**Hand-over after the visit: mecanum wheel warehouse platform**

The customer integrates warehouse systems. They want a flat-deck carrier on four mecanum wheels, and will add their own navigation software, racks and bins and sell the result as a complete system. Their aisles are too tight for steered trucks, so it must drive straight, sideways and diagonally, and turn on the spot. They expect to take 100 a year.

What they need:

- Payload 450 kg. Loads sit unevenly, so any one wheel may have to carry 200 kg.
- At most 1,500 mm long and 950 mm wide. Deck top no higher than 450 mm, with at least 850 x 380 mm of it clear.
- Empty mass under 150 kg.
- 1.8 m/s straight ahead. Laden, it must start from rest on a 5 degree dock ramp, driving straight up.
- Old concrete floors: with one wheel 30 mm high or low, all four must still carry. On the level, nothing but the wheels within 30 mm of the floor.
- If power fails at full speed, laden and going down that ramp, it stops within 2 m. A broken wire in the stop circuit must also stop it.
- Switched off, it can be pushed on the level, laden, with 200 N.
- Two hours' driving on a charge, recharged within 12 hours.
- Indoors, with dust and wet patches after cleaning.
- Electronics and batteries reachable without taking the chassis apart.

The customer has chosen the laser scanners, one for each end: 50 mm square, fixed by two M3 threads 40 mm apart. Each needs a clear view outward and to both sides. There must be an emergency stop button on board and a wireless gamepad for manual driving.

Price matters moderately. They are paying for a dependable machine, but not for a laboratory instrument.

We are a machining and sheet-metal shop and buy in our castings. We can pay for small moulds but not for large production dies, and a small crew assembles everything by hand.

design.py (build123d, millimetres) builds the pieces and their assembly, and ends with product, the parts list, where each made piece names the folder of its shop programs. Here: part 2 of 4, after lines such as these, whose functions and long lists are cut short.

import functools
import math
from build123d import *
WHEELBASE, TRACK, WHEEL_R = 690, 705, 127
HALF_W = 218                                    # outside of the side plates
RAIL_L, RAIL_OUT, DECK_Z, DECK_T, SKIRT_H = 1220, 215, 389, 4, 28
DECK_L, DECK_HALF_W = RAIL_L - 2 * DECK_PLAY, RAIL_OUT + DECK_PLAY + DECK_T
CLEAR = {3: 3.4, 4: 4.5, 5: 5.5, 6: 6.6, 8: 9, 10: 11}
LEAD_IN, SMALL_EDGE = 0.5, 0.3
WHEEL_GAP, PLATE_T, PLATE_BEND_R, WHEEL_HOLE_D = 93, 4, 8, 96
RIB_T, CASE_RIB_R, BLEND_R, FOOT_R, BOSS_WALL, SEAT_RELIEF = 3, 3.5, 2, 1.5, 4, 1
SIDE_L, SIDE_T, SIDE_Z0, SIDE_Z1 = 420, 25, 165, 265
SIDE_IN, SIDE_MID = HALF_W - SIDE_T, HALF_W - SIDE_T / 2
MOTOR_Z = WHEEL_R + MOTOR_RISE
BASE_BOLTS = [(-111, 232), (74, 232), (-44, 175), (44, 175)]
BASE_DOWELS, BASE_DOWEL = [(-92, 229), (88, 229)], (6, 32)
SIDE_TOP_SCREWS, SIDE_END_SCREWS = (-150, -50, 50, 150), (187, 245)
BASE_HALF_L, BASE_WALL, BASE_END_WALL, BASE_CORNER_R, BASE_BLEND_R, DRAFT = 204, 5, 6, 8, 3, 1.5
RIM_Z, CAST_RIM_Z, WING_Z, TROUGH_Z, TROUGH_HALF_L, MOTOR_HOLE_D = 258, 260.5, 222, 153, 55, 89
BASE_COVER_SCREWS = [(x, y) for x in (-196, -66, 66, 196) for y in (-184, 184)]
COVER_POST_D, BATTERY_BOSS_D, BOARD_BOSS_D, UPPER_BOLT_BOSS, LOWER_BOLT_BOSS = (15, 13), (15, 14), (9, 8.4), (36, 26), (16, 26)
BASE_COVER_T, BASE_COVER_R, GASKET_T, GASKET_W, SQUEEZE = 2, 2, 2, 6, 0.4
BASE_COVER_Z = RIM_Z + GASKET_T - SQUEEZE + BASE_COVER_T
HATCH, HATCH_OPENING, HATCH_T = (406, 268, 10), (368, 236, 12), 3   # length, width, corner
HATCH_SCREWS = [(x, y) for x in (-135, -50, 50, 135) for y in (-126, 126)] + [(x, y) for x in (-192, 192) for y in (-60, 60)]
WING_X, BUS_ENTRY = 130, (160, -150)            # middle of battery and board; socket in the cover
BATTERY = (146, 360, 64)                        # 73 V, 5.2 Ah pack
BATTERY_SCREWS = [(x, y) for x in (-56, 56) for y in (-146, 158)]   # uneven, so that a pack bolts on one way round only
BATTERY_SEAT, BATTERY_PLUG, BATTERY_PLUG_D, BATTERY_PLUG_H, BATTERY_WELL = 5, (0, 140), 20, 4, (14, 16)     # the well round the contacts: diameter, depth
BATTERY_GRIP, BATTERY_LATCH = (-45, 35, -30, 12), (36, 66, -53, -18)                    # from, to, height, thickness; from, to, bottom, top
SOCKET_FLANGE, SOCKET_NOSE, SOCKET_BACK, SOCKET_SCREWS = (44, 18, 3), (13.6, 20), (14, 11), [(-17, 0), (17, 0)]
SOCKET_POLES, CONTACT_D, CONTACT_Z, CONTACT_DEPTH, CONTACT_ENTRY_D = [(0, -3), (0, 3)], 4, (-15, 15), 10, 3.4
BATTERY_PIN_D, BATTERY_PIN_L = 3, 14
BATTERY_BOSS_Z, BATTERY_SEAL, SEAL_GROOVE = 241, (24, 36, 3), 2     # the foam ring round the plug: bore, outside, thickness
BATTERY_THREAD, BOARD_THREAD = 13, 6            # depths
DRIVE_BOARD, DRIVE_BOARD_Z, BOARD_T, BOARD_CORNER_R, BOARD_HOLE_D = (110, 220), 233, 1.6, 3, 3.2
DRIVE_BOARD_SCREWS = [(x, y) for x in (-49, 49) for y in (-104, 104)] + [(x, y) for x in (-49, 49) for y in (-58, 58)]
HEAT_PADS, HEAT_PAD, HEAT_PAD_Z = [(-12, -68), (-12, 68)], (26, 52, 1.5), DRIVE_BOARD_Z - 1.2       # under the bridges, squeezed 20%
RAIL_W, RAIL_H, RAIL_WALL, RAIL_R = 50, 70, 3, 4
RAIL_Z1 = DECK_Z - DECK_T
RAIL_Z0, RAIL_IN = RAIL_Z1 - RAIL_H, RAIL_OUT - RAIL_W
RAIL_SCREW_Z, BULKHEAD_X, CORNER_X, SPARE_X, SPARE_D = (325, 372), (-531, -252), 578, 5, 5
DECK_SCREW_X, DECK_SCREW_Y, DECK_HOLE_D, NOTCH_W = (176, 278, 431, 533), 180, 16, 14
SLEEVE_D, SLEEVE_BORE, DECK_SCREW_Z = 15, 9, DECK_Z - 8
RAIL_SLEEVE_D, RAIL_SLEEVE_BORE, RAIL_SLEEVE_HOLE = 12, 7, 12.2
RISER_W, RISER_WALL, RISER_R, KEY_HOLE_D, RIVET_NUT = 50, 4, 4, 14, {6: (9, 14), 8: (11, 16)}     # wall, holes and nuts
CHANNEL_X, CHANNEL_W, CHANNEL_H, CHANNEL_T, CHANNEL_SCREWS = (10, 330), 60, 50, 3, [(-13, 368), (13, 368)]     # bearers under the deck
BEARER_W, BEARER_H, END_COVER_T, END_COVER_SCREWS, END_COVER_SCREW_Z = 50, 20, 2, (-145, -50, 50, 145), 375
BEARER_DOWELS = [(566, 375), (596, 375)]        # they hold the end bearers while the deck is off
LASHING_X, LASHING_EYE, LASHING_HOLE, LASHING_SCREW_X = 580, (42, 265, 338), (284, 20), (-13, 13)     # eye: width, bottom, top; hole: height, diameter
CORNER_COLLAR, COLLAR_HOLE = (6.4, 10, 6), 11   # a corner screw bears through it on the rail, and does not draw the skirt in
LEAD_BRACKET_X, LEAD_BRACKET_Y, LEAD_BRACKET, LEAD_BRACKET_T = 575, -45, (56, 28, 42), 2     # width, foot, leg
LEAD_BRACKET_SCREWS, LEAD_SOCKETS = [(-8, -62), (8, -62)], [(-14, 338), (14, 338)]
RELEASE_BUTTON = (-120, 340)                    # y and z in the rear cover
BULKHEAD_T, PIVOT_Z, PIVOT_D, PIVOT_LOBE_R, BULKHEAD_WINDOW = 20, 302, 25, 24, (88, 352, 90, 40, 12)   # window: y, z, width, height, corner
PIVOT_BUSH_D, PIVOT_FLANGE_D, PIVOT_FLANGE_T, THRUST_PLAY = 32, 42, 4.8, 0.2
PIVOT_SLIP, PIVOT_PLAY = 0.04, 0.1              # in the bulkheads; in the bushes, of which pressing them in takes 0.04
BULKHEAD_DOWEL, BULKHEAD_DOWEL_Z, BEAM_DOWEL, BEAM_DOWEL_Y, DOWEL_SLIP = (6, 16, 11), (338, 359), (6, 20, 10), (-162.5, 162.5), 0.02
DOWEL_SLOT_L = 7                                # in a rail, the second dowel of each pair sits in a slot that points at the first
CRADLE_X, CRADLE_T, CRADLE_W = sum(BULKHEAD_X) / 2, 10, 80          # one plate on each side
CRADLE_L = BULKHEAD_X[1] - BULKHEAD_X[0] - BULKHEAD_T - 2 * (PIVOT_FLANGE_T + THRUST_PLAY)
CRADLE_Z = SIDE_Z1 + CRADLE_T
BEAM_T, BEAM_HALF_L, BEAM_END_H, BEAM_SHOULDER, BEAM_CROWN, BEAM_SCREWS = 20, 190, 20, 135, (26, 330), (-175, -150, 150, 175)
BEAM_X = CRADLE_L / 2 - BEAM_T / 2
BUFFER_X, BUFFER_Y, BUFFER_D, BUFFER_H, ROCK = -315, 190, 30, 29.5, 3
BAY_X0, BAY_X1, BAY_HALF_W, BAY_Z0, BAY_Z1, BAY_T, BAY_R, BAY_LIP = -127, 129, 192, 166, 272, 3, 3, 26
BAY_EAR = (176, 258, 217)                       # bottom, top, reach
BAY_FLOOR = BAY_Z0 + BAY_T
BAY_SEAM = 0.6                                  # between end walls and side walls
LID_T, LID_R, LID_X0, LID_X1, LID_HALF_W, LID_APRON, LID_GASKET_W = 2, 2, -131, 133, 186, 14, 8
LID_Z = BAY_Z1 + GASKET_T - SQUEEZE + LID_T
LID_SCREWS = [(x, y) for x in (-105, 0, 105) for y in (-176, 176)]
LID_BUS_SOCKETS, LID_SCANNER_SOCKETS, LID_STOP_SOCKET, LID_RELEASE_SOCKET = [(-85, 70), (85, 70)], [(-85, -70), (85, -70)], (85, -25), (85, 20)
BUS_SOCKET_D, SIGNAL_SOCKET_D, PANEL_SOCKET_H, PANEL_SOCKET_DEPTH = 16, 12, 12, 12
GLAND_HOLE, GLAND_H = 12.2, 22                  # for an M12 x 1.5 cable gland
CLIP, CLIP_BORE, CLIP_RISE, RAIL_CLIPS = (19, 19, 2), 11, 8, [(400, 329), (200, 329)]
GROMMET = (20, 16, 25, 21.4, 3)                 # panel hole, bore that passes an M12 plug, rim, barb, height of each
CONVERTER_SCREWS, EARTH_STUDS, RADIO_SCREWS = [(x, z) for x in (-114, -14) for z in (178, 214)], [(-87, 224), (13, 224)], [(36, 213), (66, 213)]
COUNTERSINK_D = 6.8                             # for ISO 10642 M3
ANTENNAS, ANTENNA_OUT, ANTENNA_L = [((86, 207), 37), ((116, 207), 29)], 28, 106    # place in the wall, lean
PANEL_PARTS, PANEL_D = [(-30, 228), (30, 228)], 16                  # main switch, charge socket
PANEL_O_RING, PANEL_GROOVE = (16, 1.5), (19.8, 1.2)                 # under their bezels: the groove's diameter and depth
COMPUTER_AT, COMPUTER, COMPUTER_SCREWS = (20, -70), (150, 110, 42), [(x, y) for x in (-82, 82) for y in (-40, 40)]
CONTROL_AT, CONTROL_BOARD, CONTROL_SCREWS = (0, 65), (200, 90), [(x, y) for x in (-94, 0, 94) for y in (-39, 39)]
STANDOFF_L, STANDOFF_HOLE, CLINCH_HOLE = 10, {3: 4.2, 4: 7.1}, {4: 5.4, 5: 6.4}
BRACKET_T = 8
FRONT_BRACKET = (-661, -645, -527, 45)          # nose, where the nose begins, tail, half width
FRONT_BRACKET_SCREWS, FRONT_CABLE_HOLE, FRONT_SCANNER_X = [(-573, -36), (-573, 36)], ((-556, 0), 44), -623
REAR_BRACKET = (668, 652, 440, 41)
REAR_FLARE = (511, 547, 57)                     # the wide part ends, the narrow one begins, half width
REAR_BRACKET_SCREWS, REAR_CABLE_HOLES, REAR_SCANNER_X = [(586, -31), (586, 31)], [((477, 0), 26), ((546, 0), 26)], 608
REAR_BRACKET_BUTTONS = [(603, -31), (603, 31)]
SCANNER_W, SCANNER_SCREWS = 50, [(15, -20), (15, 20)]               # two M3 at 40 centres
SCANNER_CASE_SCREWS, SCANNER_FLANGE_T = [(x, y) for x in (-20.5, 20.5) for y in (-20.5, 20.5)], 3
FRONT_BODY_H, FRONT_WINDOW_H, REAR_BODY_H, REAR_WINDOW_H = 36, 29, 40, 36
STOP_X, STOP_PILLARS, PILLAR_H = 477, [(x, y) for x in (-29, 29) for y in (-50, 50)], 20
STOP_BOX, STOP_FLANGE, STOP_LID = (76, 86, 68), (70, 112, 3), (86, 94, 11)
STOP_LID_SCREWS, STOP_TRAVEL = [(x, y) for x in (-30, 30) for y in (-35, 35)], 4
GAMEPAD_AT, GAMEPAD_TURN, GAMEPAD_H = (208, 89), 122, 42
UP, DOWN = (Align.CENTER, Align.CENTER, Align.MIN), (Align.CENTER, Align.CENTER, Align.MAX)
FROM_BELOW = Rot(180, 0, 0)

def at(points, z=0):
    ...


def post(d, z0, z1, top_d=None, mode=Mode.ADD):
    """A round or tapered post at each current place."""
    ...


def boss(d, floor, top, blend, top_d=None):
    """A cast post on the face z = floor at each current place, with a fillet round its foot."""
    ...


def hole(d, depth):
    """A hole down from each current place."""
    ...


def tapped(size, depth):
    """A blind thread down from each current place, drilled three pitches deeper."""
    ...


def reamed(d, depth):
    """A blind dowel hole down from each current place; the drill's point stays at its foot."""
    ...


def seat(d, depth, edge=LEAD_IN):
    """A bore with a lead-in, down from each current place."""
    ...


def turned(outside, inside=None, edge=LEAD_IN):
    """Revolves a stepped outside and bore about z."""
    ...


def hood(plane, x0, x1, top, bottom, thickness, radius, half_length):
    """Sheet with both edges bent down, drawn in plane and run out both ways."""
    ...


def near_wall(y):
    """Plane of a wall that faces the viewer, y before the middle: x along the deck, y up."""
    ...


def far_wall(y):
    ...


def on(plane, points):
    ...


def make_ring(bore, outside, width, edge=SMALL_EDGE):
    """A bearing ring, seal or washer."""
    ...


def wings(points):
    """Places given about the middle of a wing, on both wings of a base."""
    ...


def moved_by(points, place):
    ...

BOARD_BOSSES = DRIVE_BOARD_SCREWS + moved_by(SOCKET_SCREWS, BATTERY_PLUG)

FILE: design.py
def drafted(middle, length, width, corner, z0, z1, mode=Mode.ADD, blend=0):
    """A block with round corners that has these sizes at z0 and narrows toward z1; blend rounds its lower edge."""
    less = abs(z1 - z0) * math.tan(math.radians(DRAFT))
    sections = []
    for z, cut in ((z0, 0), (z1, less)):
        with BuildSketch(Plane.XY.offset(z)) as section:
            with Locations(middle):
                RectangleRounded(length - 2 * cut, width - 2 * cut, corner - cut)
        sections.append(section.sketch.face())
    block = loft(sections, ruled=True, mode=Mode.PRIVATE)
    add(block.fillet(blend, block.edges().group_by(Axis.Z)[0]) if blend else block, mode=mode)


def base_outside():
    """Rim and ends are left long, to be milled."""
    end, slope = SIDE_IN + 6, math.tan(math.radians(DRAFT))
    half = [(BASE_HALF_L, CAST_RIM_Z), (BASE_HALF_L - slope * (CAST_RIM_Z - WING_Z), WING_Z), (TROUGH_HALF_L, WING_Z), (TROUGH_HALF_L - slope * (WING_Z - TROUGH_Z), TROUGH_Z)]
    with BuildPart() as block:
        with BuildSketch(Plane.XZ) as section:
            Polygon(*half[::-1], *[(-x, z) for x, z in half], align=None)
            fillet(section.vertices().filter_by(lambda v: v.Y < RIM_Z), BLEND_R)
        extrude(amount=end + 1, both=True)
        drafted((0, 0), SIDE_L, 2 * end, 4, CAST_RIM_Z + 1, TROUGH_Z - 1, Mode.INTERSECT)
    return block.part


def pad(middle, length, width, corner, floor, top):
    """A cast block on the face z = floor, with a fillet round its foot."""
    with BuildPart() as block:
        with Locations((*middle, floor)):
            Box(length + 2 * BASE_BLEND_R + 1, width + 2 * BASE_BLEND_R + 1, 1, align=DOWN)
        drafted(middle, length, width, corner, floor, top)
        fillet(block.faces().filter_by(Plane.XY).sort_by(Axis.Z)[1].inner_wires()[0].edges(), BASE_BLEND_R)
    add(block.part)


def base_casting(stock=0):
    """The base as cast, with stock on its pads."""
    top, floor, room = CAST_RIM_Z, WING_Z + BASE_WALL, 2 * (SIDE_IN - BASE_END_WALL)
    with BuildPart() as base:
        add(base_outside())
        drafted((0, 0), 2 * (BASE_HALF_L - BASE_WALL), room, BASE_CORNER_R, top, floor, Mode.SUBTRACT, BASE_BLEND_R)
        drafted((0, 0), 2 * (TROUGH_HALF_L - BASE_WALL), room - 1.6, 5, floor + 4, TROUGH_Z + BASE_WALL, Mode.SUBTRACT, BASE_BLEND_R)
        with Locations(*BASE_COVER_SCREWS):
            boss(COVER_POST_D[0], floor, top, BASE_BLEND_R, COVER_POST_D[1])
        for s in (-1, 1):
            for x, z in BASE_BOLTS[:2]:
                pad((-s * (x + 8), s * (SIDE_IN - 12)), *UPPER_BOLT_BOSS, 4, floor, z + 9)
            for x, z in BASE_BOLTS[2:]:
                pad((x, s * (SIDE_IN - 12)), *LOWER_BOLT_BOSS, 4, TROUGH_Z + BASE_WALL, z + 7)
        with Locations(*wings(BATTERY_SCREWS)):
            boss(BATTERY_BOSS_D[0], floor, BATTERY_BOSS_Z, BASE_BLEND_R, BATTERY_BOSS_D[1])
        with Locations(*wings(BOARD_BOSSES)):
            boss(BOARD_BOSS_D[0], floor, DRIVE_BOARD_Z + stock, BASE_BLEND_R, BOARD_BOSS_D[1])
        for place in wings(HEAT_PADS):
            pad(place, HEAT_PAD[0] + 2, HEAT_PAD[1] + 2, 3, floor, HEAT_PAD_Z + stock)
        add(base_outside(), mode=Mode.INTERSECT)
    return base.part


def make_base_housing():
    """All its threads are blind, so that none leads past the seals."""
    with BuildPart() as base:
        add(base_casting())
        with Locations((0, 0, RIM_Z)):
            Box(SIDE_L, 2 * SIDE_IN, RIM_Z, align=DOWN, mode=Mode.INTERSECT)
        for face in (near_wall(SIDE_IN), far_wall(SIDE_IN)):
            with on(face, [(0, MOTOR_Z)]):
                seat(MOTOR_HOLE_D, 28)
            with on(face, BASE_BOLTS):
                tapped(8, 16)
            with on(face, BASE_DOWELS):
                hole(BASE_DOWEL[0], 14)
        with at(BASE_COVER_SCREWS, RIM_Z):
            tapped(4, 10)
        with at(wings(BOARD_BOSSES), DRIVE_BOARD_Z):
            tapped(3, BOARD_THREAD)
        with Locations(*[Pos(x, y, WING_Z) * FROM_BELOW for x, y in wings(BATTERY_SCREWS)]):
            tapped(5, BATTERY_THREAD)
        with at(wings([BATTERY_PLUG]), WING_Z + BASE_WALL):
            hole(BATTERY_PLUG_D + 1, BASE_WALL)
    return base.part


def make_base_gasket():
    with BuildPart() as gasket:
        with BuildSketch():
            RectangleRounded(2 * BASE_HALF_L, 2 * SIDE_IN - 1, 2)
            RectangleRounded(2 * (BASE_HALF_L - GASKET_W), 2 * (SIDE_IN - GASKET_W) - 1, BASE_CORNER_R, mode=Mode.SUBTRACT)
            with Locations(*BASE_COVER_SCREWS):
                Circle(7)
                Circle(CLEAR[4] / 2, mode=Mode.SUBTRACT)
        extrude(amount=GASKET_T)
    return gasket.part


def panel_hole(thread):
    return thread + 0.3


BASE_COVER_HOLES = [(p, CLEAR[4]) for p in BASE_COVER_SCREWS] + [(p, CLINCH_HOLE[4]) for p in HATCH_SCREWS] + [(BUS_ENTRY, panel_hole(BUS_SOCKET_D))]


def make_base_cover():
    """Its two aprons close the module's ends and guard the batteries."""
    with BuildPart() as cover:
        hood(Plane.XZ, -SIDE_L / 2, SIDE_L / 2, BASE_COVER_Z, SIDE_Z0, BASE_COVER_T, BASE_COVER_R, SIDE_IN - 0.5)
        with BuildSketch(Plane.XY.offset(BASE_COVER_Z)):
            RectangleRounded(*HATCH_OPENING)
        extrude(amount=-BASE_COVER_T, mode=Mode.SUBTRACT)
        for place, d in BASE_COVER_HOLES:
            with at([place], BASE_COVER_Z):
                hole(d, BASE_COVER_T)
    return cover.part


def make_base_hatch():
    with BuildPart() as hatch:
        with BuildSketch():
            RectangleRounded(*HATCH)
            with Locations(*HATCH_SCREWS):
                Circle(CLEAR[4] / 2, mode=Mode.SUBTRACT)
        extrude(amount=HATCH_T)
    return hatch.part


def make_hatch_gasket():
    length, width, corner = HATCH_OPENING
    with BuildPart() as gasket:
        with BuildSketch():
            RectangleRounded(length + 2 * GASKET_W, width + 2 * GASKET_W, corner + GASKET_W)
            RectangleRounded(*HATCH_OPENING, mode=Mode.SUBTRACT)
            with Locations(*HATCH_SCREWS):
                Circle(7)
                Circle(CLEAR[4] / 2, mode=Mode.SUBTRACT)
        extrude(amount=GASKET_T)
    return gasket.part


def make_battery():
    """Its top face is z = 0."""
    length, width, height = BATTERY
    with BuildPart() as pack:
        for z, cut, corner in ((0, 0, 14), (-16, 0, 14), (-40, 8, 40), (8 - height, 8, 40)):
            with BuildSketch(Plane.XY.offset(z)):
                RectangleRounded(length - cut, width - 2 * cut - 4, corner)
        loft(ruled=True)
        with BuildSketch(Plane.XY.offset(-height)):
            RectangleRounded(length, width, 14)
        extrude(amount=9)
        fillet(pack.edges().group_by(Axis.Z)[0], 3)
        x0, x1, z, thickness = BATTERY_GRIP
        with BuildSketch(near_wall(width / 2 - 12)):
            with Locations(((x0 + x1) / 2, z)):
                SlotOverall(x1 - x0, thickness)
        grip = extrude(amount=12, mode=Mode.PRIVATE)
        add(grip.fillet(4, grip.edges().group_by(Axis.Y)[0]))
        x0, x1, z0, z1 = BATTERY_LATCH
        with Locations((x0, -width / 2, z0)):
            Box(x1 - x0, 34, z1 - z0, align=Align.MIN)
        with Locations(*BATTERY_SCREWS):
            post(14, 1 - height, -1)
            post(CLEAR[5], -height, 0, mode=Mode.SUBTRACT)
            post(10, -height, BATTERY_SEAT - height, mode=Mode.SUBTRACT)
        with Locations(BATTERY_PLUG):
            post(BATTERY_SEAL[1] + 1, -SEAL_GROOVE, 0, mode=Mode.SUBTRACT)
            post(BATTERY_SEAL[0] - 1, -SEAL_GROOVE, 0)
            post(BATTERY_PLUG_D, 0, BATTERY_PLUG_H)
        with at([BATTERY_PLUG], BATTERY_PLUG_H):
            seat(*BATTERY_WELL)
    return pack.part


def make_battery_pin():
    with BuildPart() as pin:
        post(BATTERY_PIN_D, 0, BATTERY_PIN_L)
        chamfer(pin.edges().group_by(Axis.Z)[-1], LEAD_IN)
    return pin.part


def make_battery_socket():
    """Its flange lies on z = 0; the nose floats in it, and its point finds the well in the pack."""
    with BuildPart() as socket:
        with BuildSketch():
            RectangleRounded(*SOCKET_FLANGE[:2], 5)
            with Locations(*SOCKET_SCREWS):
                Circle(CLEAR[3] / 2, mode=Mode.SUBTRACT)
        extrude(amount=SOCKET_FLANGE[2])
        post(SOCKET_BACK[0], 0, SOCKET_BACK[1])
        post(SOCKET_NOSE[0], -SOCKET_NOSE[1], 0)
        chamfer(socket.edges().group_by(Axis.Z)[0], 1.5)
        with at(SOCKET_POLES, SOCKET_BACK[1]):
            hole(CONTACT_D, SOCKET_BACK[1] - CONTACT_Z[0])
            hole(CONTACT_ENTRY_D, SOCKET_BACK[1] + SOCKET_NOSE[1])
    return socket.part


def make_battery_contact():
    with BuildPart() as sleeve:
        post(CONTACT_D, *CONTACT_Z)
        post(BATTERY_PIN_D, CONTACT_Z[0], CONTACT_Z[0] + CONTACT_DEPTH, mode=Mode.SUBTRACT)
    return sleeve.part


def make_battery_seal():
    return make_ring(*BATTERY_SEAL, 0)


def board(size, screws):
    with BuildPart() as part:
        with BuildSketch():
            RectangleRounded(*size, BOARD_CORNER_R)
            with Locations(*screws):
                Circle(BOARD_HOLE_D / 2, mode=Mode.SUBTRACT)
        extrude(amount=BOARD_T)
    return part.part


def make_drive_board():
    return board(DRIVE_BOARD, DRIVE_BOARD_SCREWS)


def make_controller_board():
    return board(CONTROL_BOARD, CONTROL_SCREWS)


def make_heat_pad():
    with BuildPart() as pad:
        Box(*HEAT_PAD, align=UP)
    return pad.part


def make_grommet(sheet):
    """A push-in grommet for a sheet whose top is z = 0."""
    panel, bore, rim, barb, thickness = GROMMET
    with BuildPart() as grommet:
        post(panel - 1, -sheet - thickness, -sheet, barb)
        post(panel, -sheet, 0)
        post(rim, 0, thickness)
        Hole(bore / 2)
        fillet(grommet.edges().group_by(Axis.Z)[-1], thickness / 2)
    return grommet.part


def make_gland():
    """An M12 x 1.5 cable gland; its shoulder is z = 0."""
    with BuildPart() as gland:
        post(16.7, 5.5, GLAND_H)
        fillet(gland.edges().group_by(Axis.Z)[-1], 4)
        post(12, -8, 5.5)
        hexagon(15, 0, 3.5)
        Hole(6.5 / 2)
    return gland.part


def make_panel_socket(thread):
    """A sealed round socket with a coding rib, on flying leads; its shoulder is z = 0."""
    with BuildPart() as socket:
        post(thread, -PANEL_SOCKET_DEPTH, PANEL_SOCKET_H)
        hexagon(thread + 4, 0, 3)
        post(thread - 3, 4, PANEL_SOCKET_H, mode=Mode.SUBTRACT)
        with Locations((thread / 2 - 1.5, 0, 4)):
            Box(2, 1.5, PANEL_SOCKET_H - 5, align=UP)
    return socket.part


def make_cable_clip():
    """It is stuck on the face z = 0, and the leads run along x."""
    with BuildPart() as clip:
        Box(*CLIP, align=UP)
        with Locations(Pos(0, 0, CLIP_RISE) * Rot(0, 90, 0)):
            Cylinder(CLIP_BORE / 2 + 1.2, 10)
            Cylinder(CLIP_BORE / 2, 10, mode=Mode.SUBTRACT)
    return clip.part


# ---- Ladder frame and rocker
def tube(width, height, wall, corner, y, z, x0, x1):
    with BuildSketch(Plane.YZ.offset(x0)) as section:
        with Locations((y, z)):
            RectangleRounded(width, height, corner)
            Rectangle(width - 2 * wall, height - 2 * wall, mode=Mode.SUBTRACT)
    extrude(section.sketch, x1 - x0)


BULKHEAD_SCREWS, CORNER_SCREWS = [(x, z) for x in BULKHEAD_X for z in RAIL_SCREW_Z], [(s * CORNER_X, RAIL_SCREW_Z[1]) for s in (-1, 1)]
LASHING_SCREWS = [(s * LASHING_X + x, RAIL_SCREW_Z[0]) for s in (-1, 1) for x in LASHING_SCREW_X]
RAIL_SCREWS = BULKHEAD_SCREWS + CORNER_SCREWS + LASHING_SCREWS
RAIL_SPARES = [(SPARE_X, z) for z in RAIL_SCREW_Z] + [(-CORNER_X, RAIL_SCREW_Z[0])]
RAIL_DOWELS = [(x, z) for x in BULKHEAD_X for z in BULKHEAD_DOWEL_Z] + [(s * x, z) for s in (-1, 1) for x, z in BEARER_DOWELS]
RAIL_DOWEL_HOLES, RAIL_DOWEL_SLOTS = RAIL_DOWELS[::2], RAIL_DOWELS[1::2]
RAIL_NUTS = [(middle + x, z) for middle in CHANNEL_X for x, z in CHANNEL_SCREWS]
RISER_SCREW_X = [WHEELBASE / 2 + x for x in SIDE_TOP_SCREWS]


def mirrored(part):
    with BuildPart() as other:
        add(part)
        mirror(about=Plane.XZ, mode=Mode.REPLACE)
    return other.part


def dowel_slots():
    """x along the rail, y up from the floor."""
    with BuildSketch() as slots:
        for first, second in zip(RAIL_DOWEL_HOLES, RAIL_DOWEL_SLOTS):
            with Locations(second):
                SlotOverall(DOWEL_SLOT_L, BULKHEAD_DOWEL[0] + DOWEL_SLIP, rotation=90 if first[0] == second[0] else 0)
    return slots.sketch


def make_rail_near():
    with BuildPart() as rail:
        tube(RAIL_W, RAIL_H, RAIL_WALL, RAIL_R, -RAIL_OUT + RAIL_W / 2, RAIL_Z0 + RAIL_H / 2, -RAIL_L / 2, RAIL_L / 2)
        with on(near_wall(RAIL_OUT), RAIL_SCREWS):
            hole(CLEAR[6], RAIL_WALL)
        with on(near_wall(RAIL_IN + RAIL_WALL), RAIL_SCREWS):
            hole(RAIL_SLEEVE_HOLE, RAIL_WALL)
        with on(near_wall(RAIL_IN + RAIL_WALL), RAIL_NUTS):
            hole(RIVET_NUT[6][0], RAIL_WALL)
        with on(near_wall(RAIL_IN + RAIL_WALL), RAIL_DOWEL_HOLES):
            hole(BULKHEAD_DOWEL[0] + DOWEL_SLIP, RAIL_WALL)
        extrude(near_wall(RAIL_IN) * dowel_slots(), RAIL_WALL, mode=Mode.SUBTRACT)
        with on(near_wall(RAIL_OUT), RAIL_SPARES):
            hole(SPARE_D, RAIL_WALL)
        with at([(x, -DECK_SCREW_Y) for x in DECK_SCREW_X], RAIL_Z1):
            hole(DECK_HOLE_D, RAIL_WALL)
            hole(CLEAR[8], RAIL_H)
    return rail.part


def make_rail_far():
    return mirrored(make_rail_near())


def make_riser_near():
    with BuildPart() as riser:
        tube(RISER_W, RAIL_Z0 - SIDE_Z1, RISER_WALL, RISER_R, -HALF_W + RISER_W / 2, (RAIL_Z0 + SIDE_Z1) / 2, (WHEELBASE - SIDE_L) / 2, (WHEELBASE + SIDE_L) / 2)
        with at([(x, -SIDE_MID) for x in RISER_SCREW_X], RAIL_Z0):
            hole(KEY_HOLE_D, RISER_WALL)
            hole(CLEAR[8], RAIL_Z0 - SIDE_Z1)
        with at([(x, -DECK_SCREW_Y) for x in DECK_SCREW_X], RAIL_Z0):
            hole(RIVET_NUT[8][0], RISER_WALL)
    return riser.part


def make_riser_far():
    return mirrored(make_riser_near())


SLEEVE_L = DECK_SCREW_Z - RAIL_Z0 - RAIL_WALL
SLEEVE = [(SLEEVE_D, 0, SLEEVE_L)], [(SLEEVE_BORE, 0, SLEEVE_L)]
RAIL_SLEEVE = [(RAIL_SLEEVE_D, 0, RAIL_W - RAIL_WALL)], [(RAIL_SLEEVE_BORE, 0, RAIL_W - RAIL_WALL)]
BEARER_TOP_SCREWS = [(-x, y) for x, y in FRONT_BRACKET_SCREWS] + REAR_BRACKET_SCREWS + REAR_BRACKET_BUTTONS + [(LEAD_BRACKET_X + x, s * y) for x, y in LEAD_BRACKET_SCREWS for s in (-1, 1)]
REAR_END = Plane.YZ.offset(RAIL_L / 2)


def make_deck_sleeve():
    with BuildPart() as sleeve:
        turned(*SLEEVE, SMALL_EDGE)
    return sleeve.part


def make_rail_sleeve():
    """It keeps a cross screw from crushing the rail."""
    with BuildPart() as sleeve:
        turned(*RAIL_SLEEVE, SMALL_EDGE)
    return sleeve.part


def make_lashing_eye():
    """A flat plate on a rail's outside; x runs from its middle, y up from the floor. A strap's hook goes through it under the rail."""
    width, bottom, top = LASHING_EYE
    height, d = LASHING_HOLE
    with BuildPart() as eye:
        with BuildSketch():
            with Locations((0, (bottom + top) / 2)):
                RectangleRounded(width, top - bottom, 8)
            with Locations((0, height)):
                Circle(d / 2, mode=Mode.SUBTRACT)
            with Locations(*[(x, RAIL_SCREW_Z[0]) for x in LASHING_SCREW_X]):
                Circle(CLEAR[6] / 2, mode=Mode.SUBTRACT)
        extrude(amount=PLATE_T)
    return eye.part


def make_end_bearer():
    """As it lies at the rear; it is drilled for either end. The rails close on its milled ends."""
    with BuildPart() as bearer:
        with Locations((RAIL_L / 2 - BEARER_W / 2, 0, RAIL_Z1)):
            Box(BEARER_W, 2 * RAIL_IN, BEARER_H, align=DOWN)
        for face, s in ((near_wall(RAIL_IN), 1), (far_wall(RAIL_IN), -1)):
            with on(face, [(s * CORNER_X, RAIL_SCREW_Z[1])]):
                tapped(6, 19)
            with on(face, [(s * x, z) for x, z in BEARER_DOWELS]):
                reamed(BULKHEAD_DOWEL[0], BULKHEAD_DOWEL[2] + 2)
        with on(REAR_END, [(y, END_COVER_SCREW_Z) for y in END_COVER_SCREWS]):
            tapped(4, 10)
        with at(BEARER_TOP_SCREWS, RAIL_Z1):
            hole(5, BEARER_H)
    return bearer.part


def make_lead_bracket():
    """An angle with its foot under an end bearer; x runs from its middle."""
    (width, foot, leg), top, t = LEAD_BRACKET, RAIL_Z1 - BEARER_H, LEAD_BRACKET_T
    with BuildPart() as angle:
        with BuildSketch(Plane.YZ):
            with Locations((LEAD_BRACKET_Y - foot, top - leg)):
                RectangleRounded(2 * foot, 2 * leg, 2 * t)
                RectangleRounded(2 * (foot - t), 2 * (leg - t), t, mode=Mode.SUBTRACT)
                Rectangle(foot, leg, align=Align.MIN, mode=Mode.INTERSECT)
        extrude(amount=width / 2, both=True)
        with at(LEAD_BRACKET_SCREWS, top):
            hole(CLEAR[5], t)
        with on(far_wall(LEAD_BRACKET_Y), LEAD_SOCKETS):
            hole(panel_hole(SIGNAL_SOCKET_D), t)
    return angle.part


def make_deck_bearer():
    """A channel across the frame, open below, with a lug at each end."""
    setback, bottom = 2 * CHANNEL_T, RAIL_Z1 - CHANNEL_H
    with BuildPart() as bearer:
        hood(Plane.XZ, -CHANNEL_W / 2, CHANNEL_W / 2, RAIL_Z1, bottom, CHANNEL_T, CHANNEL_T, RAIL_IN - setback)
        hood(Plane.YZ, -RAIL_IN, RAIL_IN, RAIL_Z1, bottom, CHANNEL_T, CHANNEL_T, CHANNEL_W / 2 - setback)
        with on(near_wall(RAIL_IN), CHANNEL_SCREWS):
            hole(CLEAR[6], 2 * RAIL_IN)
    return bearer.part


def make_end_cover():
    with BuildPart() as cover:
        with BuildSketch():
            with Locations((0, (RAIL_Z0 + DECK_Z) / 2)):
                RectangleRounded(2 * DECK_HALF_W, DECK_Z - RAIL_Z0, 2 * DECK_T)
            with Locations(*[(y, END_COVER_SCREW_Z) for y in END_COVER_SCREWS]):
                Circle(CLEAR[4] / 2, mode=Mode.SUBTRACT)
        extrude(amount=END_COVER_T)
    return cover.part


def make_rear_cover():
    """An end cover that holds the brake release button."""
    with BuildPart() as cover:
        add(make_end_cover())
        with at([RELEASE_BUTTON], END_COVER_T):
            hole(panel_hole(PANEL_D), END_COVER_T)
    return cover.part


def deck_top_holes():
    holes = [((x, s * DECK_SCREW_Y), DECK_HOLE_D) for x in DECK_SCREW_X for s in (-1, 1)]
    return holes + [(p, CLEAR[6]) for p in FRONT_BRACKET_SCREWS + REAR_BRACKET_SCREWS + REAR_BRACKET_BUTTONS] + [FRONT_CABLE_HOLE] + [(p, GROMMET[0]) for p, _ in REAR_CABLE_HOLES]


SKIRT_HOLES = [(-CORNER_X, COLLAR_HOLE), (CORNER_X, COLLAR_HOLE), (SPARE_X, SPARE_D)]


def make_deck():
    with BuildPart() as deck:
        hood(Plane.YZ, -DECK_HALF_W, DECK_HALF_W, DECK_Z, DECK_Z - SKIRT_H, DECK_T, DECK_T, DECK_L / 2)
        with BuildSketch(Plane.XY.offset(DECK_Z)):
            for place, d in deck_top_holes():
                with Locations(place):
                    Circle(d / 2)
        extrude(amount=-DECK_T, mode=Mode.SUBTRACT)
        with BuildSketch(Plane.XZ):
            for x, d in SKIRT_HOLES:
                with Locations((x, RAIL_SCREW_Z[1])):
                    Circle(d / 2)
            for x in BULKHEAD_X:
                SlotCenterPoint((x, DECK_Z - SKIRT_H), (x, RAIL_SCREW_Z[1]), NOTCH_W)
        extrude(amount=DECK_HALF_W, both=True, mode=Mode.SUBTRACT)
    return deck.part


def bulkhead_outline():
    """x across the frame, y up from the floor."""
    with BuildSketch() as outline:
        lobe, foot = PIVOT_LOBE_R, PIVOT_Z - PIVOT_LOBE_R
        Polygon((-RAIL_IN, RAIL_Z1), (-RAIL_IN, RAIL_Z0), (-2.5 * lobe, RAIL_Z0), (-lobe, foot), (lobe, foot), (2.5 * lobe, RAIL_Z0), (RAIL_IN, RAIL_Z0), (RAIL_IN, RAIL_Z1), align=None)
        fillet(outline.vertices().filter_by(lambda v: abs(v.X) < RAIL_IN - 1), 20)
    return outline.sketch


def make_pivot_bulkhead():
    y, z, width, height, corner = BULKHEAD_WINDOW
    with BuildPart() as bulkhead:
        with BuildSketch():
            add(bulkhead_outline())
            with Locations((-y, z), (y, z)):
                RectangleRounded(width, height, corner, mode=Mode.SUBTRACT)
        extrude(amount=BULKHEAD_T / 2, both=True)
        with Locations((0, PIVOT_Z, BULKHEAD_T / 2), Pos(0, PIVOT_Z, -BULKHEAD_T / 2) * FROM_BELOW):
            seat(PIVOT_D + PIVOT_SLIP, BULKHEAD_T)
        with Locations(*[Pos(s * RAIL_IN, z, 0) * Rot(0, s * 90, 0) for s in (-1, 1) for z in RAIL_SCREW_Z]):
            tapped(6, 22)
        with Locations(*[Pos(s * RAIL_IN, z, 0) * Rot(0, s * 90, 0) for s in (-1, 1) for z in BULKHEAD_DOWEL_Z]):
            reamed(BULKHEAD_DOWEL[0], BULKHEAD_DOWEL[2] + 2)
    return bulkhead.part


def beam_outline():
    with BuildSketch() as outline:
        half = [(BEAM_HALF_L, CRADLE_Z), (BEAM_HALF_L, CRADLE_Z + BEAM_END_H), (BEAM_SHOULDER, CRADLE_Z + BEAM_END_H), BEAM_CROWN]
        Polygon(*half, *[(-x, y) for x, y in half[::-1]], align=None)
        fillet(outline.vertices().filter_by(lambda v: abs(v.X) < BEAM_HALF_L - 1), 30)
        fillet(outline.vertices().filter_by(lambda v: abs(v.X) > BEAM_HALF_L - 1 and v.Y > CRADLE_Z + 1), 5)
    return outline.sketch


def make_rocker_beam():
    with BuildPart() as beam:
        extrude(beam_outline(), BEAM_T / 2, both=True)
        with Locations((0, PIVOT_Z, BEAM_T / 2), Pos(0, PIVOT_Z, -BEAM_T / 2) * FROM_BELOW):
            seat(PIVOT_BUSH_D, BEAM_T)
        with Locations(*[Pos(x, CRADLE_Z + BEAM_END_H, 0) * Rot(-90, 0, 0) for x in BEAM_SCREWS]):
            hole(CLEAR[8], BEAM_END_H)
        with Locations(*[Pos(x, CRADLE_Z, 0) * Rot(90, 0, 0) for x in BEAM_DOWEL_Y]):
            reamed(BEAM_DOWEL[0] + DOWEL_SLIP, BEAM_DOWEL[1] - BEAM_DOWEL[2] + 2)
    return beam.part


CRADLE_SCREWS = [(x - WHEELBASE / 2 - CRADLE_X, SIDE_MID) for x in SIDE_TOP_SCREWS[:3]]

CRADLE_THREADS = [(s * BEAM_X, y) for s in (-1, 1) for y in BEAM_SCREWS[2:]] + [(BUFFER_X - CRADLE_X, BUFFER_Y)]
CRADLE_DOWELS = [(s * BEAM_X, BEAM_DOWEL_Y[1]) for s in (-1, 1)]
PIVOT_L = BULKHEAD_X[1] - BULKHEAD_X[0] + BULKHEAD_T
PIVOT_BUSH = [(PIVOT_BUSH_D + 0.04, -BEAM_T, 0), (PIVOT_FLANGE_D, 0, PIVOT_FLANGE_T)], [(PIVOT_D + PIVOT_PLAY, -BEAM_T, PIVOT_FLANGE_T)]


def cradle_outline():
    with BuildSketch() as outline:
        with Locations((0, HALF_W - CRADLE_W / 2)):
            Rectangle(CRADLE_L, CRADLE_W)
        fillet(outline.vertices().group_by(Axis.Y)[-1], 10)
        fillet(outline.vertices().group_by(Axis.Y)[0], 3)
    return outline.sketch


def make_cradle_plate():
    """As it lies on the far side; the near one is turned over."""
    with BuildPart() as plate:
        extrude(cradle_outline(), CRADLE_T)
        with at(CRADLE_SCREWS, CRADLE_T):
            hole(CLEAR[8], CRADLE_T)
        with at(CRADLE_THREADS, CRADLE_T):
            hole(8, CRADLE_T)
        with at(CRADLE_DOWELS, CRADLE_T):
            hole(BEAM_DOWEL[0], CRADLE_T)
    return plate.part


def make_pivot_pin():
    with BuildPart() as pin:
        turned([(PIVOT_D, -PIVOT_L / 2, PIVOT_L / 2)], edge=1)
        with Locations((0, 0, PIVOT_L / 2), Pos(0, 0, -PIVOT_L / 2) * FROM_BELOW):
            tapped(10, 20)
    return pin.part


def make_pivot_bush():
    with BuildPart() as bush:
        turned(*PIVOT_BUSH)
    return bush.part


def make_buffer():
    with BuildPart() as buffer:
        post(BUFFER_D, 0, BUFFER_H)
        fillet(buffer.edges().group_by(Axis.Z)[-1], 3)
        post(8, -CRADLE_T, 0)
    return buffer.part


def make_rivet_nut(size):
    with BuildPart() as nut:
        post(RIVET_NUT[size][0], -RIVET_NUT[size][1], 0)
        Hole(size / 2)
    return nut.part


# ---- Electronics bay
def bay_holes():
    """(place, diameter) in the floor, the near wall, the far wall and the lips."""
    floor = [(p, CLINCH_HOLE[5]) for p in BATTERY_SCREWS] + [(BATTERY_PLUG, BATTERY_PLUG_D + 1)]
    floor += [(p, STANDOFF_HOLE[4]) for p in moved_by(COMPUTER_SCREWS, COMPUTER_AT)] + [(p, STANDOFF_HOLE[3]) for p in moved_by(CONTROL_SCREWS, CONTROL_AT) + moved_by(SOCKET_SCREWS, BATTERY_PLUG)]
    near = [(p, CLEAR[5]) for p in EARTH_STUDS] + [(p, CLEAR[3]) for p in RADIO_SCREWS] + [(p, 6.5) for p, _ in ANTENNAS]
    return floor, near, [(p, panel_hole(PANEL_D)) for p in PANEL_PARTS], [(p, CLINCH_HOLE[4]) for p in LID_SCREWS]


def make_bay_tub():
    """All four walls are folded up from the floor; seam sealer closes the corners."""
    floor, near, far, lips = bay_holes()
    bottom, top, reach = BAY_EAR
    setback = BAY_R + BAY_T
    with BuildPart() as tub:
        with BuildSketch(Plane.YZ.offset(BAY_X0)):
            with Locations((0, (BAY_Z0 + BAY_Z1) / 2)):
                RectangleRounded(2 * BAY_HALF_W, BAY_Z1 - BAY_Z0, BAY_R + BAY_T)
                RectangleRounded(2 * (BAY_HALF_W - BAY_T), BAY_Z1 - BAY_Z0 - 2 * BAY_T, BAY_R, mode=Mode.SUBTRACT)
            with Locations((0, BAY_Z1)):
                Rectangle(2 * (BAY_HALF_W - BAY_LIP), 4 * BAY_T, mode=Mode.SUBTRACT)
        extrude(amount=BAY_X1 - BAY_X0)
        for x, end in ((BAY_X0, Align.MIN), (BAY_X1, Align.MAX)):
            for z, length in ((BAY_Z0, setback), (BAY_Z1 - setback, BAY_T + BAY_SEAM)):
                with Locations((x, 0, z)):
                    Box(length, 2 * BAY_HALF_W, setback, align=(end, Align.CENTER, Align.MIN), mode=Mode.SUBTRACT)
        hood(Plane((0, 0, 0), x_dir=(1, 0, 0), z_dir=(0, 1, 0)), BAY_X0, BAY_X1, -BAY_Z0, -BAY_Z1, BAY_T, BAY_R, BAY_HALF_W - setback)
        with at([(BAY_X0 + BAY_T / 2, 0), (BAY_X1 - BAY_T / 2, 0)], BAY_Z1):
            Box(BAY_T, 2 * (BAY_HALF_W - BAY_T - BAY_SEAM), BAY_Z1 - BAY_Z0 - setback, align=DOWN)
        with BuildSketch(Plane.XY.offset(bottom)):
            with Locations((BAY_X1, BAY_HALF_W + BAY_R)):
                Circle(BAY_R + BAY_T)
                Circle(BAY_R, mode=Mode.SUBTRACT)
                Rectangle(BAY_R + BAY_T, BAY_R + BAY_T, align=(Align.MIN, Align.MAX), mode=Mode.INTERSECT)
            with Locations((BAY_X1 + BAY_R, BAY_HALF_W + BAY_R)):
                Rectangle(BAY_T, reach - BAY_HALF_W - BAY_R, align=Align.MIN)
            mirror(about=Plane.XZ)
        extrude(amount=top - bottom, dir=(0, 0, 1))
        with on(Plane.YZ.offset(BAY_X1 + BAY_R + BAY_T), [(s * SIDE_MID, z) for s in (-1, 1) for z in SIDE_END_SCREWS]):
            hole(CLEAR[8], BAY_T)
        for plane, holes in ((Plane.XY.offset(BAY_FLOOR), floor), (near_wall(BAY_HALF_W), near), (near_wall(BAY_T - BAY_HALF_W), far), (Plane.XY.offset(BAY_Z1), lips)):
            for place, d in holes:
                with on(plane, [place]):
                    hole(d, BAY_T)
        with on(near_wall(BAY_HALF_W), CONVERTER_SCREWS):
            CounterSinkHole(CLEAR[3] / 2, COUNTERSINK_D / 2, BAY_T, 90)
    return tub.part


LID_HOLES = [(p, CLEAR[4]) for p in LID_SCREWS] + [(p, panel_hole(BUS_SOCKET_D)) for p in LID_BUS_SOCKETS] + [(p, panel_hole(SIGNAL_SOCKET_D)) for p in (*LID_SCANNER_SOCKETS, LID_STOP_SOCKET, LID_RELEASE_SOCKET)]


def make_bay_lid():
    """Its short aprons stiffen it over the end walls and shed water."""
    with BuildPart() as lid:
        hood(Plane.XZ, LID_X0, LID_X1, LID_Z, LID_Z - LID_APRON, LID_T, LID_R, LID_HALF_W)
        for place, d in LID_HOLES:
            with at([place], LID_Z):
                hole(d, LID_T)
    return lid.part


def make_bay_gasket():
    with BuildPart() as gasket:
        with BuildSketch():
            with Locations(((BAY_X0 + BAY_X1) / 2, 0)):
                RectangleRounded(BAY_X1 - BAY_X0, 2 * LID_HALF_W, 2)
                RectangleRounded(BAY_X1 - BAY_X0 - 2 * LID_GASKET_W, 2 * (BAY_HALF_W - BAY_LIP), 4, mode=Mode.SUBTRACT)
            with Locations(*LID_SCREWS):
                Circle(CLEAR[4] / 2, mode=Mode.SUBTRACT)
        extrude(amount=GASKET_T)
    return gasket.part


def make_wall_unit(screws, size, margin, depth):
    """A boxed unit on the inside of the bay's wall (z = 0), with threads for these screws."""
    xs, ys = zip(*screws)
    with BuildPart() as unit:
        with Locations(((min(xs) + max(xs)) / 2, (min(ys) + max(ys)) / 2)):
            Box(max(xs) - min(xs) + 2 * margin[0], max(ys) - min(ys) + 2 * margin[1], depth, align=DOWN)
        fillet(unit.edges().filter_by(Axis.Z), 2)
        with at(screws):
            hole(size, 9)
    return unit.part


def make_computer():
    length, width, height = COMPUTER
    with BuildPart() as computer:
        Box(length, width, height, align=UP)
        fillet(computer.edges().filter_by(Axis.Z), 4)
        with Locations((0, 0, height)):
            with GridLocations(1, 10, 1, 9):
                Box(length, 5, 8, align=DOWN, mode=Mode.SUBTRACT)
        Box(length + 26, width - 12, 2, align=UP)
        with at(COMPUTER_SCREWS, 2):
            hole(CLEAR[4], 2)
    return computer.part


def make_antenna():
    """A swivel whip on an SMA bulkhead; the wall's outside is z = 0 and the whip points along y."""
    with BuildPart() as antenna:
        post(6, -10, 0)
        post(9, 0, ANTENNA_OUT)
        with Locations((0, 0, ANTENNA_OUT)):
            Sphere(6)
            with Locations(Rot(-90, 0, 0)):
                post(11.8, 0, ANTENNA_L, 8.5)
        fillet(antenna.edges().filter_by(GeomType.CIRCLE).group_by(Axis.Y)[-1], 3)
    return antenna.part


def make_panel_part(kind):
    """A 16 mm panel switch, socket or button; the wall's outside is z = 0. A button lies sunk in its bezel, so that a knock does not press it."""
    with BuildPart() as part:
        post(PANEL_D, -20, 0)
        post(12, -28, -20)
        post(21, 0, 3)
        add(make_ring(PANEL_D, *PANEL_GROOVE, 0), mode=Mode.SUBTRACT)
        if kind == "socket":
            post(PANEL_D, 3, 9)
            post(12.5, 1, 9, mode=Mode.SUBTRACT)
            with PolarLocations(3.5, 3, 90):
                post(2, 1, 8)
        elif kind == "switch":
            post(13, 3, 5)
        else:
            post(13, 2, 3, mode=Mode.SUBTRACT)
    return part.part


# ---- On the deck
def bracket(outline, holes, threads):
    """A plate with a round nose; outline runs from the nose's +y end round to its -y end, then the tip."""
    with BuildPart() as plate:
        with BuildSketch() as plan:
            with BuildLine():
                Polyline(*outline[:-1])
                ThreePointArc(outline[-2], outline[-1], outline[0])
            make_face()
            fillet(plan.vertices(), 8)
            for place, d in holes + threads:
                with Locations(place):
                    Circle(d / 2, mode=Mode.SUBTRACT)
        extrude(amount=BRACKET_T, dir=(0, 0, 1))
    return plate.part


FRONT_SCANNER_SCREWS = [(FRONT_SCANNER_X - x, y) for x, y in SCANNER_SCREWS]
REAR_SCANNER_SCREWS = moved_by(SCANNER_SCREWS, (REAR_SCANNER_X, 0))
PILLARS = moved_by(STOP_PILLARS, (STOP_X, 0))


def make_scanner_bracket():
    nose, neck, tail, half = FRONT_BRACKET
    holes = [FRONT_CABLE_HOLE] + [(p, CLEAR[5]) for p in FRONT_BRACKET_SCREWS] + [(p, CLEAR[3]) for p in FRONT_SCANNER_SCREWS]
    return bracket([(neck, half), (tail, half), (tail, -half), (neck, -half), (nose, 0)], holes, [])


def make_stop_bracket():
    (nose, neck, tail, half), (wide, narrow, flare) = REAR_BRACKET, REAR_FLARE
    side = [(neck, half), (narrow, half), (wide, flare), (tail, flare)]
    holes = REAR_CABLE_HOLES + [(p, CLEAR[5]) for p in REAR_BRACKET_SCREWS + REAR_BRACKET_BUTTONS] + [(p, CLEAR[3]) for p in REAR_SCANNER_SCREWS]
    return bracket([*side, *[(x, -y) for x, y in side[::-1]], (nose, 0)], holes, [(p, 4) for p in PILLARS])


def make_scanner_body(height, outlet):
    """It looks along +x, and its lead leaves at the back."""
    with BuildPart() as body:
        Box(SCANNER_W, SCANNER_W, height, align=UP)
        fillet(body.edges().filter_by(Axis.Z), 3)
        chamfer(body.edges().group_by(Axis.Z)[-1], 1.5)
        with Locations(*[(0, s * SCANNER_W / 2, height * 0.6) for s in (-1, 1)]):
            Box(40, 1, 11, mode=Mode.SUBTRACT)
        with Locations((-SCANNER_W / 2, *outlet[:2])):
            Box(*outlet[2:], align=(Align.MAX, Align.CENTER, Align.CENTER))
        fillet(body.edges().group_by(Axis.X)[0], 2)
        with Locations(*[Pos(x, y, 0) * FROM_BELOW for x, y in SCANNER_SCREWS]):
            hole(3, 6)
    return body.part


def make_front_scanner_window():
    with BuildPart() as window:
        post(44, 0, FRONT_WINDOW_H, 42)
        with Locations((-19, 0, 0)):
            Box(8, 16, FRONT_WINDOW_H, align=UP)
    return window.part


def make_rear_scanner_window():
    """A hood of twelve facets on a flange."""
    with BuildPart() as window:
        for z, flats in ((SCANNER_FLANGE_T, 44), (REAR_WINDOW_H, 39)):
            with BuildSketch(Plane.XY.offset(z)):
                RegularPolygon(flats / 2, 12, major_radius=False, rotation=15)
        loft(ruled=True)
        with BuildSketch():
            RectangleRounded(SCANNER_W, SCANNER_W, 4)
        extrude(amount=SCANNER_FLANGE_T)
    return window.part


def make_scanner_screw():
    """The head of a screw that closes a scanner's case."""
    with BuildPart() as head:
        add(make_cap(5, 1.6))
        hexagon(2, 0.6, 1.6, Mode.SUBTRACT)
    return head.part


def make_cap(d, height):
    """A scanner's cap, or a button."""
    with BuildPart() as cap:
        post(d, 0, height)
        fillet(cap.edges().group_by(Axis.Z)[-1], height / 2)
    return cap.part


def make_pillar():
    with BuildPart() as pillar:
        with BuildSketch():
            RegularPolygon(3.5, 6, major_radius=False)
        extrude(amount=PILLAR_H)
        post(4, -6, 0)
        with Locations((0, 0, PILLAR_H)):
            hole(4, 8)
    return pillar.part


def make_stop_box():
    length, width, height = STOP_BOX
    with BuildPart() as box:
        with BuildSketch():
            RectangleRounded(length, width, 4)
        extrude(amount=height)
        with BuildSketch():
            RectangleRounded(*STOP_FLANGE[:2], 6)
        extrude(amount=STOP_FLANGE[2])
        with Locations((0, 0, 3)):
            Box(length - 6, width - 6, height, align=UP, mode=Mode.SUBTRACT)
        with Locations(*STOP_LID_SCREWS):
            post(12, 2, height)
        with at(STOP_LID_SCREWS, height):
            hole(4, 12)
        with at(STOP_PILLARS, STOP_FLANGE[2]):
            hole(CLEAR[4], STOP_FLANGE[2])
        with Locations((0, 0, 3)):
            hole(GLAND_HOLE, 3)
    return box.part


def make_stop_lid():
    """With the 22 mm bezel and the contact block."""
    length, width, height = STOP_LID
    with BuildPart() as lid:
        with BuildSketch():
            RectangleRounded(length, width, 5)
        extrude(amount=height)
        fillet(lid.edges().group_by(Axis.Z)[-1], 2)
        post(28, height, height + 9)
        with PolarLocations(14, 18):
            post(1.6, height + 3, height + 9, mode=Mode.SUBTRACT)
        Box(30, 40, 38, align=DOWN)
        with at(STOP_LID_SCREWS, height):
            hole(CLEAR[4], height)
        with Locations((0, 0, height + 9)):
            hole(16.2, 14)
    return lid.part


def make_stop_button():
    with BuildPart() as button:
        post(34, STOP_TRAVEL, STOP_TRAVEL + 10)
        fillet(button.edges().group_by(Axis.Z)[-1], 7)
        post(16, -8, STOP_TRAVEL)
    return button.part


PAD_KEYS, PAD_STICKS, PAD_SEAM = 46, [(-22, -33), (22, -33)], GAMEPAD_H - 9
PAD_SMALL_KEYS = [(s * x, y) for s in (-1, 1) for x, y in ((15, 10), (12, -5))]
PAD_STICK_RING, PAD_KEY_RING = (33, 3), (42, 1)                     # diameter and height


def gamepad_plan():
    with BuildSketch() as plan:
        RectangleRounded(2 * PAD_KEYS, 56, 4)
        with Locations((-PAD_KEYS, 0), (PAD_KEYS, 0)):
            Circle(27)
        with Locations((-PAD_KEYS + 2, 19), (PAD_KEYS - 2, 19)):
            RectangleRounded(34, 36, 9)
        with Locations(*PAD_STICKS):
            Circle(18)
    return plan.sketch


def make_gamepad_body():
    """It lies on its grips and triggers; the player sits at -y."""
    with BuildPart() as body:
        extrude(Pos(0, 0, 9) * gamepad_plan(), PAD_SEAM - 9)
        fillet(body.edges().group_by(Axis.Z)[0], 3)
        for s in (-1, 1):
            with BuildSketch(Plane.XY):
                SlotCenterPoint((s * 54, -20), (s * 62, -48), 35)
            grip = extrude(amount=PAD_SEAM - 1, mode=Mode.PRIVATE)
            add(grip.fillet(13, grip.edges().filter_by(Plane.XY)))
            pod = Pos(s * (PAD_KEYS - 2), 24, 0) * Box(24, 24, 20, align=UP, mode=Mode.PRIVATE)
            add(pod.fillet(6, pod.edges()))
            with Locations((s * (PAD_KEYS - 2), 37, 15), (s * (PAD_KEYS - 2), 37, 27)):
                Box(17, 6, 7)
        with Locations((0, 28, 24)):
            Box(14, 2, 5, mode=Mode.SUBTRACT)
            with Locations((3, 0, 0)):
                Box(5, 4, 3)
    return body.part


def make_gamepad_shell():
    with BuildPart() as shell:
        extrude(Pos(0, 0, PAD_SEAM) * gamepad_plan(), GAMEPAD_H - PAD_SEAM)
        fillet(shell.edges().group_by(Axis.Z)[-1], 3.5)
        for places, (d, height) in ((PAD_STICKS, PAD_STICK_RING), ([(-PAD_KEYS, 0), (PAD_KEYS, 0)], PAD_KEY_RING)):
            with Locations(*places):
                post(d, GAMEPAD_H - 2, GAMEPAD_H + height, d - 2)
        with at([(-PAD_KEYS - 9, -22), (PAD_KEYS + 9, -22)], PAD_SEAM):
            Cone(12, 8, 6, align=UP)
        with Locations((0, 6)):
            post(11, GAMEPAD_H - 1, GAMEPAD_H + 1, 9)
    return shell.part


def make_gamepad_key():
    with BuildPart() as key:
        with BuildSketch():
            SlotOverall(8, 4.5)
        extrude(amount=1.5)
    return key.part


def make_gamepad_stick():
    with BuildPart() as stick:
        post(24, 0, 4, 14)
        post(8, 4, 9)
        post(19, 9, 13)
        fillet(stick.edges().group_by(Axis.Z)[-1], 2)
    return stick.part


def make_gamepad_cross():
    with BuildPart() as cross:
        post(26, 0, 2.5)
        Box(22, 7, 5, align=UP)
        Box(7, 22, 5, align=UP)
    return cross.part


# ---- Standard fasteners: the face that bears is z = 0
CAP_HEAD = {3: (5.5, 2.5), 4: (7, 3), 5: (8.5, 4), 6: (10, 5), 8: (13, 6), 10: (16, 8)}    # ISO 4762: head, key
BUTTON_HEAD = {4: (7.6, 2.2, 2.5), 5: (9.5, 2.75, 3)}                                      # ISO 7380: head, height, key
HEXAGON = {5: (8, 3.5), 6: (10, 4), 12: (18, 7.5), 16: (24, 10)}                           # ISO 4017: across flats, height
LOCK_NUT = {5: (4.7, 6.2), 6: (5.2, 7), 16: (14.8, 19.6)}                                  # height of the hexagon, overall


def hexagon(flats, z0, z1, mode=Mode.ADD):
    with BuildSketch(Plane.XY.offset(z0)) as section:
        RegularPolygon(flats / 2, 6, major_radius=False)
    extrude(section.sketch, z1 - z0, mode=mode)


def make_cap_screw(size, length):
    head, key = CAP_HEAD[size]
    with BuildPart() as screw:
        post(head, 0, size)
        chamfer(screw.edges().group_by(Axis.Z)[-1], size / 12)
        post(size, -length, 0)
        hexagon(key, 0.45 * size, size, Mode.SUBTRACT)
    return screw.part


def make_button_screw(size, length):
    head, height, key = BUTTON_HEAD[size]
    with BuildPart() as screw:
        post(head, 0, height)
        fillet(screw.edges().group_by(Axis.Z)[-1], 0.85 * height)
        post(size, -length, 0)
        hexagon(key, 0.4 * height, height, Mode.SUBTRACT)
    return screw.part


def make_hex_bolt(size, length):
    with BuildPart() as bolt:
        hexagon(HEXAGON[size][0], 0, HEXAGON[size][1])
        post(size, -length, 0)
    return bolt.part


def make_countersunk_screw(size, key, length):
    """ISO 10642; the top of its head is z = 0."""
    with BuildPart() as screw:
        post(size, -0.62 * size, 0, 2.24 * size)
        post(size, -length, 0)
        hexagon(key, -0.44 * size, 0, Mode.SUBTRACT)
    return screw.part


def make_set_screw(size, length):
    with BuildPart() as screw:
        turned([(size, -length, 0)])
        hexagon(size / 2, -size / 2, 0, Mode.SUBTRACT)
    return screw.part


def make_nut(size, height=None):
    """A lock nut, or a thin nut of this height."""
    flats = HEXAGON[size][0]
    with BuildPart() as nut:
        hexagon(flats, 0, height or LOCK_NUT[size][0])
        if not height:
            post(0.9 * flats, *LOCK_NUT[size])
        Hole(size / 2)
    return nut.part


def make_clinch_nut(size):
    with BuildPart() as nut:
        post({4: 7.9, 5: 8.7}[size], 0, 2)
        post(CLINCH_HOLE[size], -0.9, 0)
        Hole(size / 2)
    return nut.part


def make_dowel(d, length):
    with BuildPart() as dowel:
        turned([(d, 0, length)], edge=0.6)
    return dowel.part


# ---- Where each copy lies, what it moves with, what joins it, and the order of assembly
PLACES, BODIES, JOINS, ORDER, JOINTS, COUPLES, DRIVES, CABLES, TYRES = {}, {"frame": []}, [], [], [], [], [], [], []
X, Y, Z = Vector(1, 0, 0), Vector(0, 1, 0), Vector(0, 0, 1)
# Name, x, side, hand of the rollers, and how far the wheel is turned
CORNERS = [("front near", -WHEELBASE / 2, -1, 1, 27.5), ("front far", -WHEELBASE / 2, 1, -1, 0), ("rear near", WHEELBASE / 2, -1, -1, 51), ("rear far", WHEELBASE / 2, 1, 1, 0)]


def xyz(v):
    return [round(c, 4) for c in v]


def way(place, local=Z):
    return (place * Pos(local)).position - place.position


def copies(piece, body, *places):
    """Places copies of a piece on a body, and gives their names."""
    known = PLACES.setdefault(piece, [])
    names = [f"{piece}-{len(known) + k + 1}" for k in range(len(places))]
    known += places
    BODIES.setdefault(body, []).extend(names)
    return names


def step(names, direction=None, travel=0, **more):
    return {"put": names, **({"from": xyz(direction), "travel": travel} if direction else {}), **more}


def group(name, *steps):
    ORDER.append({"group": name, "steps": list(steps)})
    return ["@" + name]


def join(names, other, how):
    JOINS.extend([name, other[0], how] for name in names)


def pattern(place, points, z=0, turn=Rot()):
    return [place * Pos(x, y, z) * turn for x, y in points]


def hinge(name, parent, place, **more):
    JOINTS.append({"name": name, "type": "hinge", "on": parent, "moves": name, "at": xyz(place.position), "axis": xyz(way(place)), **more})


def bearing(number, place, shaft, shaft_body, housing_body):
    inner, outer = copies(f"Bearing {number} inner ring", shaft_body, place), copies(f"Bearing {number} outer ring", housing_body, place)
    join(inner, shaft, "press")
    return inner + outer


def key(piece, place, shaft, body):
    name = copies(piece, body, place)
    join(name, shaft, "press")
    return name


def meshing(turn, teeth, other_teeth, centre, other_centre):
    """How far a gear is turned so that it meshes with one that is turned by turn."""
    line = math.degrees(math.atan2(other_centre[1] - centre[1], other_centre[0] - centre[0]))
    return line + 180 + 180 / other_teeth - (turn - line) * teeth / other_teeth


def gland(body, place, sheet):
    """The steps that fit a cable gland and its nut in a sheet whose top is at place."""
    return [step(copies("Cable gland", body, place), Z, 12), step(copies("Gland nut", body, place * Pos(0, 0, -sheet) * FROM_BELOW), -Z, 10)]


def panel_sockets(body, sheet, *sockets):
    """The steps that fit sockets, given as (piece, place), and their nuts in a sheet."""
    nuts = [n for piece, place in sockets for n in copies("Panel nut" if piece == "Bus socket" else "Gland nut", body, place * Pos(0, 0, -sheet) * FROM_BELOW)]
    out = way(sockets[0][1])
    return [step([n for piece, place in sockets for n in copies(piece, body, place)], out, 16), step(nuts, -out, 14)]


def battery_sockets(body, travel, *places):
    """The steps that screw a battery's socket down at each place."""
    screws = [p for place in places for p in pattern(place, SOCKET_SCREWS, SOCKET_FLANGE[2])]
    poles = [p for place in places for p in pattern(place, SOCKET_POLES)]
    return [step(copies("Battery socket", body, *places) + copies("Battery contact", body, *poles), Z, travel), step(copies("Screw M3x8", body, *screws), Z, travel)]


def battery(name, body, place):
    """A pack with the foam seal stuck round its plug."""
    pack, seal = copies("Battery", body, place), copies("Battery seal", body, place * Pos(*BATTERY_PLUG, -SEAL_GROOVE))
    pins = copies("Battery pin", body, *pattern(place, moved_by(SOCKET_POLES, BATTERY_PLUG), BATTERY_PLUG_H - BATTERY_WELL[1]))
    join(seal, pack, "glue")
    return group(name, step(pack + pins), step(seal, Z, 10))
